Our laboratories mix, store and steam-sterilise small liquid samples, and today they pour them from one vessel to another between steps.
We want one screw-cap conical (Erlenmeyer) flask that does all three jobs.

1. Quantity: 60,000 a year, each complete with its cap.
2. Capacity: 125 mL in use, with room for at least 15 mL more below the brim.
3. The contents must be visible. Marks at 50, 75, 100 and 125 mL, right within 5%, must last through washing and steam.
4. Our shaker clamps take a body 65 to 67 mm across at its widest. The steriliser racks allow 135 mm of height, cap on. Empty weight: 100 g at most.
5. It must stand without rocking, and must not tip on a 10 degree slope, empty or full.
6. The neck must take our other 24-410 closures, and the cap must fit our other 24-410 necks. That neck has one right-hand thread of 3.175 mm pitch and 1.5 turns, 23.47 to 23.88 mm over the crest and 21.34 to 21.74 mm over the wall, with 16.03 to 16.79 mm from rim to shoulder.
7. Funnel stems up to 15 mm across must enter the mouth.
8. Closed by hand with no more than 2 N m, it must not leak upside down. The cap must bear that torque, and must be easy to grip in wet gloves.
9. It goes through steam at 121 °C for 30 minutes, again and again, with the cap on but letting gas out. It is never used under pressure or vacuum.
10. Samples are water-based, or contain ethanol or dilute bleach. The inside must be cleanable with a brush, with no ledge that holds liquid when the flask drains upside down.

**Design reasoning**

**What the brief comes down to**

Three things set the design: a fixed base width and neck with 125 mL between them, a seal that a hand can make on glass, and repeated steam. The loads are small except at the closure. The full flask weighs about 2 N (76 g + 125 g), but a cap closed with 2 N m pulls hard on its thread. With friction of 0.2 (0.25 at the thread, counting its lead and sloping flank), a mean thread radius of 11.5 mm and a mean rim radius of 9.9 mm, the pull is 2,000 / (11.5 × 0.25 + 9.9 × 0.2), or about 410 N.

**Fitting 125 mL between a fixed base and a fixed neck**

1. *Cone angle: 15.3 degrees.* The clamp sets the body at 66 mm. With the same heel and neck, a 10 degree cone would make the capped flask about 157 mm high, over the 135 mm allowed. A 20 degree cone would fit, but would hold barely more than 125 mL to the brim. At 15.3 degrees the glass is 115 mm high and holds about 152 mL.

2. *Heel and base.* The 12.5 mm heel radius suits blown glass and a brush. A larger one would narrow the stance, since the flat ring that carries the flask ends where the heel begins, at a radius of 33 − 12.5 = 20.5 mm. Inside that ring the base is pushed up 1 mm, so that an uneven middle can't make it rock.

3. *Collar.* The cone sweeps through a 120 mm radius into a collar that leans only 5 degrees. It gives the fingers a hold under the cap, and the sweep leaves no ledge inside.

**Glass that bears steam and stays clear**

4. *Borosilicate glass 3.3.* Polypropylene bears the steam but is cloudy. Polycarbonate is clear, but repeated steam and alkaline detergent weaken it. Soda-lime glass expands nearly three times as much as borosilicate, so the same uneven heating stresses it about three times as much.

5. *Wall: 1.8 mm.* About 31.5 cm³ of glass at 2.23 g/cm³ weighs 70 g, and the lined cap brings the total to about 76 g. A 2.5 mm wall would put the glass alone at about 96 g and the whole over 100 g. The wall also leaves a 17.9 mm bore in the 21.5 mm neck, enough for the funnels.

6. *Marks in fired enamel.* Cut lines would weaken the glass, and ordinary ink would wash off. The ticks stand 20, 30.5, 43.5 and 61.5 mm above the bench, worked out from the inside shape. All lie on the straight part of the cone, where a screen can print. The lines are 0.8 mm wide, and the ticks shorten from 10 to 4 mm going up. To the left of the scale, the same enamel says CAP LOOSE TILL COOL in letters 3 mm high. Without it, nothing would tell the user that steam shut in a hot flask condenses and leaves a vacuum of nearly 1 bar.

**A seal that forgives uneven glass**

7. *A soft disc in the cap.* Hard resin on a glass rim would leak at any waviness. An O-ring needs a groove, which traps sample. A plain disc of EPDM rubber covers the whole mouth, so that only glass and rubber meet the sample. EPDM suits steam, water, ethanol and dilute bleach.

8. *Disc: 22 mm across, 2 mm thick.* It just passes the crests of the cap's thread, which centre it. It is squeezed 0.4 mm, or 20%; a 1 mm disc would need 40% for the same travel. That travel takes 360 × 0.4 / 3.175 = 45 degrees of turn, so the user feels a clear but not sudden stop.

9. *The rubber is also the stop.* When tight, the cap's mouth is 14.4 mm below the rim. Even on the shortest neck allowed, with 16.03 mm to the shoulder, 1.6 mm remains, so the skirt doesn't land before the seal.

10. *Venting by half a turn.* A filter vent would need another piece, and would have to be shut for storage. Half a turn lifts the cap 1.59 mm. Once the rubber has recovered its 0.4 mm, it stands 1.2 mm over the rim. Gas leaves along the thread's play, 0.2 mm a side, while one full turn still holds the cap.

**A cap with little room for its wall**

11. *Bakelite.* Polypropylene would survive the steam, but would creep under the steady pull of a closed cap and ease the seal. Bakelite, a phenolic resin, doesn't soften at 121 °C. The price is that it is brittle.

12. *Bore and outside.* The thread's root is 24.2 mm across, which clears the largest 24-410 crest by 0.32 mm. An outside of 27.4 mm at the mouth leaves a wall of 1.2 to 1.3 mm between the ribs. The pull stresses the thinnest ring at about 410 / 96 = 4.3 MPa. Bending adds to this at the roof, so that corner has a 1 mm radius. Its peak is estimated at 28 MPa, still to be tested, against a strength of about 60.

13. *Grip.* Closing is expected to take 1.7 N m, which is 1,700 / 27.4 = 62 N at the thumb and again at the finger. Fifty-two round ribs, 0.2 mm high, help wet gloves to hold.

**Making 60,000 a year**

- *Flask:* blown in a mould while it spins, so that no seam shows; this asks for a round body, an even wall and large radii. The neck's thread is tooled, the rim fire-polished and the glass annealed. The scale and the warning are then screen-printed and fired. Last, every flask is stood level and filled with 50, 75, 100 and 125 mL of water in turn, weighed in with its density allowed for. One whose level is more than 0.6, 1.3, 2.4 or 4.8 mm from its mark is rejected.
- *Cap:* compression moulded round a threaded core, and tumbled to remove flash. The sides lean 0.6 degrees and the mould parts at the mouth, the widest place. The thread runs out at the roof, so that the core can unscrew.
- *Liner:* blanked from rubber strip with a steel-rule die, which asks only for a plain outline and a stock thickness.
- *Bought parts:* none. The glass, resin, rubber, enamel and cement come as materials.

**Putting it together**

1. Finish and gauge the flask.
2. Lay the cap mouth up and put a film of steam-proof cement on its roof.
3. Press the liner in past the thread and let the cement cure. It now comes away with the cap.
4. Screw the lined cap onto the neck.

**Check against the brief**

- *Quantity:* the processes suit it, but it isn't shown; the hourly rate of each, above all of the four-level water check, has to be worked out with the makers.
- *Capacity:* met; about 27 mL of room above 125 mL, where 15 is asked.
- *Marks within 5%:* met by the water check on every flask, but only if it is read to 0.2 mm. The heights are right within 2%, but a body 1% off in every size shifts the volume below a mark by 2 to 3%. At 67 mm, 1.5% over, the worst mark, 100 mL, is off by 1.1 + 1.5 × 2.3 = 4.6%, and a wall 0.1 mm thin adds 1%. That would be 5.6%, so the check has to turn such flasks away. With 0.2 mm allowed for misreading, and the areas of that large, thin body, those it passes are off by at most 0.8 mm × 2.88 mL/mm = 2.3 mL at 50, 1.5 × 2.38 = 3.6 mL at 75, 2.6 × 1.83 = 4.8 mL at 100 and 5 × 1.20 = 6.0 mL at 125, or up to 4.8%. The 0.2 mm is a guess: repeat readings must bear it out before release, or the reject limits must be narrowed. Lasting through washing and steam is to be tested.
- *Clamp:* 66 mm as drawn. Blown glass can scatter by 1 to 2%, so bodies must be gauged to 65 to 67 mm.
- *Height and weight:* met; 119.2 mm over the cap's ribs when tight, 120.8 mm when backed off for steam, of the 135 allowed, and about 76 g of the 100.
- *Standing:* met for tipping. Empty is worse than full, with the centre of mass about 46 mm up; it tips at atan(20.5 / 46), or about 24 degrees, against the 10 asked. Rocking is to be tested, since the ring of a blown base may not be flat.
- *24-410 neck:* within limits as drawn, at 23.8 mm over the crest, 21.5 over the wall and 16.2 from rim to shoulder. The crest is only 0.08 mm under its upper limit, and the wall and the height to the shoulder are under 0.2 mm from their lower ones, so all three must be gauged.
- *Cap on other 24-410 necks:* met; the 24.2 mm root clears the largest crest, 23.88, the cap's thread lets a 22 mm disc past and so clears the largest wall, 21.74, and the 14.4 mm reach is less than the shortest neck, 16.03.
- *Funnel:* met; 17.9 mm bore for 15 mm stems.
- *Leakage, closing torque, cap strength and wet grip:* to be tested.
- *Steam:* the materials suit 121 °C; repeated cycles are to be tested. Half a turn gives gas a way out, but whether it flows fast enough has to be measured in those cycles.
- *Samples and cleaning:* the inside is rounded and drains, so the shape is met. Long contact between the samples and the liner is to be tested.

Three weak spots remain, and the buyer has yet to say whether they will do. The cap can chip when dropped. Liner and cement limit the solvents. The plain rim has no spout and may drip. A fourth is lessened but not cured: a cap tightened while the flask is hot draws a vacuum that could break the glass. It must be tightened only when cool. The print on the flask says so, but nothing stops a user who ignores it. So this hazard stays open: before release, the stress that 1 bar puts on the base and wall must be worked out, and if it is too high, the glass thickened or the closure made to let air in.

design.py (build123d, millimetres) builds the pieces and their assembly, and ends with product, the parts list, where each made piece names the folder of its shop programs. Its other words: bodies: what moves as one, the first standing still; joins: how the copies of a body hold; joints: a tree, each at 0 in the pose drawn; holds_by: the pair that keeps a setting, or hand, or load; stops: copies that meet at the end of a range; order: each copy with the way it comes from, and how far; show: about six seconds of the product at work; comes_out: pulls right out; carries: the load of its use; yearly: how many are made in a year; spec: the ratings, loads, sizes and flows of such a product.

FILE: design.py
"""Conical flask, 125 mL, with a lined screw cap."""
from math import cos, hypot, radians, tan

from build123d import *


# Flask
BODY_D = 66
HEIGHT = 115  # to the rim
WALL = 1.8
HEEL_R = 12.5
CONE_ANGLE = 15.3
KNEE_Z, KNEE_R = 84.5, 120  # the sweep from cone to collar
COLLAR_ANGLE = 5
SHOULDER_H, SHOULDER_R = 1.6, 2.5
RING_D = 37  # where the hollow in the base ends; it stands just outside this
PUSH_UP, PUSH_UP_D, PUSH_UP_R = 1, 16, 20  # hollow in the base

# Neck: GPI 24-410, with a right-hand thread of one start
NECK_D = 21.5
FINISH_H = 16.2  # rim to shoulder
THREAD_D, PITCH, TURNS = 24, 3.175, 1.5  # nominal
THREAD_PLAY = 0.4  # half off the neck, half into the cap; a loosened cap vents through it
CREST_D = THREAD_D - THREAD_PLAY / 2
THREAD_DROP = 2.2  # rim to the first full crest
FLANK_H, FLANK_R = 1.1, 0.5
RIM_R = 0.6  # fire-polished edges of the sealing land
THREAD_TOP = HEIGHT - THREAD_DROP
THREAD_BOTTOM = THREAD_TOP - TURNS * PITCH

# Graduation, by mL: the height to which so much fills the flask (within 2%), and the length of its tick
TICKS = {50: (20, 10), 75: (30.5, 8), 100: (43.5, 6), 125: (61.5, 4)}
TICK_W, ENAMEL_T = 0.8, 0.04  # lines of fired enamel, which stand on the unbroken wall
SCALE_ANGLE = -63  # of the upright line, from +x
SCALE_BOTTOM = TICKS[50][0] - TICK_W / 2
SCALE_TOP = TICKS[125][0] + TICK_W / 2

# Warning, left of the scale and between two ticks: a square of enamel for each #
DOT, WARNING_Z = 0.6, 41  # side of a square, and height of the top row
WARNING = [
    "### ### ###   #   ### ### ### ###",
    "#   # # # #   #   # # # # #   #",
    "#   ### ###   #   # # # # ### ###",
    "#   # # #     #   # # # #   # #",
    "### # # #     ### ### ### ### ###",
    "",
    "",
    " ### # #   #     ### ### ### #",
    "  #  # #   #     #   # # # # #",
    "  #  # #   #     #   # # # # #",
    "  #  # #   #     #   # # # # #",
    "  #  # ### ###   ### ### ### ###",
]

LINER_D, LINER_T = 22, 2  # it just passes the crests of the cap's thread, which centre it
SQUEEZE = 0.4  # by the rim at the closing torque
LINER_Z = HEIGHT - SQUEEZE

# Cap: GPI 24-410
CAP_D = 27.4
CAP_H = 18.5
EDGE_R = 1.7
BAND_H, BAND_STEP = 0.9, 0.25  # plain band at the mouth
DRAFT = 0.6  # the side is all but upright
RIBS, RIB_R, RIB_H = 52, 0.6, 0.2
RIB_PROUD, RIB_WRAP = 0.1, 115  # a rib runs over the edge and dives into the top
ROOF_T, ROOF_R = 2.5, 1
LEAD_IN, LEAD_IN_ANGLE = 0.5, 25
BORE_D = THREAD_D + THREAD_PLAY / 2  # root of the thread; it takes any 24-410 crest, 23.47 to 23.88
SHELL_R = CAP_D / 2 - BAND_STEP
CAP_DEPTH = CAP_H - ROOF_T
CAP_Z = LINER_Z + LINER_T - CAP_DEPTH

NECK_THREAD = {"male": True, "d": THREAD_D, "pitch": PITCH, "from": [0, 0, THREAD_TOP], "to": [0, 0, THREAD_BOTTOM]}
# The cap's thread runs out at the roof, so that its core unscrews
CAP_THREAD = {"male": False, "d": THREAD_D, "pitch": PITCH, "from": [0, 0, THREAD_BOTTOM - CAP_Z], "to": [0, 0, CAP_DEPTH]}


def slope(angle):
    return tan(radians(angle))


def cone_r(z, inset=0):
    """Radius of the cone at height z, inset below its outer face."""
    return BODY_D / 2 - HEEL_R + (HEEL_R - inset) / cos(radians(CONE_ANGLE)) - (z - HEEL_R) * slope(CONE_ANGLE)


def contour(inset):
    """Corners (r, z, radius) from the middle of the base to the root of the neck."""
    root_z = HEIGHT - FINISH_H + SHOULDER_H / 2
    collar_z = root_z - SHOULDER_H - inset / 2
    return [
        (0, PUSH_UP + inset, 0),
        (PUSH_UP_D / 2, PUSH_UP + inset, PUSH_UP_R),
        (RING_D / 2, inset, PUSH_UP_R),
        (cone_r(inset, inset), inset, HEEL_R - inset),
        (cone_r(KNEE_Z, inset), KNEE_Z, KNEE_R),
        (cone_r(KNEE_Z, inset) - (collar_z - KNEE_Z) * slope(COLLAR_ANGLE), collar_z, SHOULDER_R),
        (NECK_D / 2 - inset, root_z, WALL),
    ]


RIM = ((NECK_D - WALL) / 2, HEIGHT, 0)
INSIDE = contour(WALL) + [(NECK_D / 2 - WALL, HEIGHT, RIM_R), RIM]
OUTSIDE = contour(0) + [
    (NECK_D / 2, THREAD_BOTTOM - FLANK_H, WALL),
    (CREST_D / 2, THREAD_BOTTOM, FLANK_R),
    (CREST_D / 2, THREAD_TOP, FLANK_R),
    (NECK_D / 2, THREAD_TOP + FLANK_H, FLANK_R),
    (NECK_D / 2, HEIGHT, RIM_R),
    RIM,
]


def enamel(z0, z1):
    """Section of a printed line on the cone."""
    return [(cone_r(z, side * ENAMEL_T), z) for z, side in ((z0, 1), (z0, -1), (z1, -1), (z1, 1))]


def warning():
    """Letters of the printed warning, cut from a thin shell on the cone."""
    dots = [((i - len(WARNING[0]) // 2) * DOT, WARNING_Z - j * DOT)
            for j, row in enumerate(WARNING) for i, mark in enumerate(row) if mark == "#"]
    with BuildPart() as letters:
        with BuildSketch(Plane.XZ):
            with Locations(*dots):
                Rectangle(DOT, DOT)
        extrude(amount=BODY_D / 2)
        with BuildSketch(Plane.XZ):
            Polygon(*enamel(SCALE_BOTTOM, SCALE_TOP), align=None)
        revolve(axis=Axis.Z, mode=Mode.INTERSECT)
    return letters.solids()


def make_flask():
    scale_plane = Plane.XZ.rotated((0, 0, SCALE_ANGLE))
    letters = warning()
    with BuildPart() as flask:
        with BuildSketch(Plane.XZ):
            with BuildLine():
                for corners in (OUTSIDE, INSIDE):
                    FilletPolyline([c[:2] for c in corners], radius=[c[2] for c in corners[1:-1]])
                Line(OUTSIDE[0][:2], INSIDE[0][:2])
            make_face()
        revolve(axis=Axis.Z)
        # Upright line and ticks of the graduation
        with BuildSketch(scale_plane):
            Polygon(*enamel(SCALE_BOTTOM, SCALE_TOP), align=None)
        extrude(amount=TICK_W / 2, both=True)
        for z, length in TICKS.values():
            with BuildSketch(scale_plane):
                Polygon(*enamel(z - TICK_W / 2, z + TICK_W / 2), align=None)
            revolve(axis=Axis.Z, revolution_arc=length / radians(cone_r(z)))
        add(letters)
    return flask.part


def cap_rib():
    """One grip rib, from within the band up the side and over the edge."""
    foot_r, foot_z = SHELL_R + RIB_H - RIB_R, BAND_H / 2
    bend_z = CAP_H + RIB_PROUD - EDGE_R - RIB_H
    with BuildPart() as rib:
        with BuildLine(Plane.XZ) as path:
            side = PolarLine((foot_r, foot_z), bend_z - foot_z, 90 + DRAFT)
            JernArc(side @ 1, side % 1, EDGE_R + RIB_H - RIB_R, RIB_WRAP)
        with BuildSketch(Plane(side @ 0, z_dir=side % 0)):
            Circle(RIB_R)
        sweep(path=path.line)
    return rib.part


def make_cap():
    side_z, thread_z = BAND_H + BAND_STEP, THREAD_BOTTOM - CAP_Z
    skirt_r = BORE_D / 2 + (thread_z - LEAD_IN) * slope(DRAFT)
    rib = cap_rib()
    with BuildPart() as cap:
        # Shell, band and ribs
        with BuildSketch(Plane.XZ) as shell:
            Polygon((0, 0), (CAP_D / 2, 0), (CAP_D / 2 - BAND_H * slope(DRAFT), BAND_H), (SHELL_R, side_z),
                    (SHELL_R - (CAP_H - side_z) * slope(DRAFT), CAP_H), (0, CAP_H), align=None)
            fillet(shell.vertices().group_by(Axis.Y)[-1].sort_by(Axis.X)[-1], EDGE_R)
        revolve(axis=Axis.Z)
        with PolarLocations(0, RIBS):
            add(rib)
        # Lead-in, skirt and thread
        with BuildSketch(Plane.XZ) as bore:
            Polygon((0, 0), (skirt_r + LEAD_IN * slope(LEAD_IN_ANGLE), 0), (skirt_r, LEAD_IN),
                    (BORE_D / 2, thread_z), (BORE_D / 2, CAP_DEPTH), (0, CAP_DEPTH), align=None)
            fillet(bore.vertices().group_by(Axis.Y)[-1].sort_by(Axis.X)[-1], ROOF_R)
        revolve(axis=Axis.Z, mode=Mode.SUBTRACT)
    return cap.part


def make_liner():
    with BuildPart() as liner:
        with BuildSketch():
            Circle(LINER_D / 2)
        extrude(amount=LINER_T)
    return liner.part


if __name__ == "__main__":
    assembly = Compound(children=[
        Location((0, 0, 0)) * make_flask(),  # Flask-1
        Location((0, 0, CAP_Z)) * make_cap(),  # Cap-1
        Location((0, 0, LINER_Z)) * make_liner(),  # Liner-1
    ])

# Degrees from tight: the liner leaves the rim, the flask is vented for steam, the threads part
UNSEATED, VENTED, FREE = 360 * SQUEEZE / PITCH, 180, 360 * TURNS
CLOSING, RUNNING = 1700, 5  # N mm
BREAKAWAY = [[0, CLOSING / 2], [UNSEATED / 2, CLOSING / 5], [UNSEATED, RUNNING]]
GRAMS = 76
CAP_N, EMPTY_N, FULL_N = 0.05, 0.75, 2  # weights: the lined cap, and the capped flask
OPEN_N = FULL_N - CAP_N
SWIRL_N = hypot(OPEN_N, 0.5)  # circles of 30 mm, two a second
BY_CAP = {"grip": "Cap-1", "at": [CAP_D / 2, 0, CAP_Z + CAP_H / 2], "hold": "Flask-1"}
GRIP_Z = 95  # on the collar
GRIP_R = cone_r(KNEE_Z) - (GRIP_Z - KNEE_Z) * slope(COLLAR_ANGLE)
BY_COLLAR = {"grip": "Flask-1", "at": [GRIP_R, 0, GRIP_Z], "by": ["weight"], "source": "worked"}
FREED = {**BY_CAP, "mate": "24-410 neck", "by": ["weight"], "source": "worked",
         "curve": [[0, CAP_N], [HEIGHT - CAP_Z - TURNS * PITCH, CAP_N]]}
TWIST = {**BY_CAP, "joint": "cap", "by": [["Liner-1", "Flask-1"], ["Cap-1", "Flask-1"]],
         "source": "torque chart for a 24 mm phenolic cap on glass; it opens at half"}

product = {
    "name": "Screw-cap conical flask, 125 mL",
    "yearly": 60000,
    "pieces": {
        "Flask": {"folder": "flask", "material": "borosilicate glass 3.3", "finish": "clear", "threads": [NECK_THREAD]},
        "Cap": {"folder": "cap", "material": "bakelite", "finish": "black plastic", "threads": [CAP_THREAD]},
        "Liner": {"folder": "liner", "material": "rubber EPDM", "finish": "white rubber"},
    },
    "bodies": {"flask": ["Flask-1"], "cap": ["Cap-1", "Liner-1"]},
    "joins": [["Liner-1", "Cap-1", "glue"]],  # a film of steam-proof cement on the roof, out of the sample's reach
    # The range ends where the threads part; the cap is then lifted 10 mm more to clear the rim
    "joints": [{"name": "cap", "type": "screw", "on": "flask", "moves": "cap", "at": [0, 0, HEIGHT], "axis": [0, 0, 1],
                "pitch": PITCH, "range": [0, FREE], "comes_out": True, "holds_by": ["Liner-1", "Flask-1"]}],
    "stops": [{"joint": "cap", "at": 0, "between": ["Liner-1", "Flask-1"]}],
    "order": [
        {"put": ["Flask-1"]},
        {"group": "lined cap", "steps": [{"put": ["Cap-1"]}, {"put": ["Liner-1"], "from": [0, 0, -1], "travel": CAP_H}]},
        {"put": ["@lined cap"], "from": [0, 0, 1], "travel": CAP_H},
    ],
    "show": [{"move": {"cap": FREE}, "seconds": 3}, {"move": {"cap": 0}, "seconds": 3}],
    "carries": [{"on": ["Flask-1"], "newtons": FULL_N - EMPTY_N}],
    "spec": {
        "size": [BODY_D, BODY_D, CAP_Z + CAP_H],
        "grams": GRAMS,
        "mates": [["Flask-1", "24-410 neck"], ["Cap-1", "24-410 cap"]],
        "wetted": ["Flask-1", "Liner-1"],
        "meets": ["water", "ethanol", "bleach", "autoclave"],
        "range_c": [-20, 121],
        "loads": [{"joint": "cap", "newton_metres": CLOSING / 1000}],
        "acts": [
            {"act": "lift", **BY_COLLAR, "mate": "bench", "curve": [[0, EMPTY_N], [100, EMPTY_N]]},
            {"act": "screw cap open", **TWIST, "from": 0, "to": FREE, "curve": [*BREAKAWAY, [FREE, RUNNING]]},
            {"act": "take the freed cap away", **FREED},
            # The open flask is filled, then swirled and poured out in the air: degrees round the circle, and of tilt
            {"act": "swirl", **BY_COLLAR, "curve": [[0, SWIRL_N], [360, SWIRL_N]]},
            {"act": "pour", **BY_COLLAR, "curve": [[0, OPEN_N], [70, OPEN_N], [110, EMPTY_N - CAP_N]]},
            {"act": "set the cap back on the neck", **FREED},
            {"act": "screw cap close", **TWIST, "from": FREE, "to": 0,
             "curve": [[FREE, RUNNING], [UNSEATED, RUNNING], [UNSEATED / 2, 0.4 * CLOSING], [0, CLOSING]]},
            {"act": "loosen cap for steam", **TWIST, "from": 0, "to": VENTED, "curve": [*BREAKAWAY, [VENTED, RUNNING]]},
        ],
    },
}
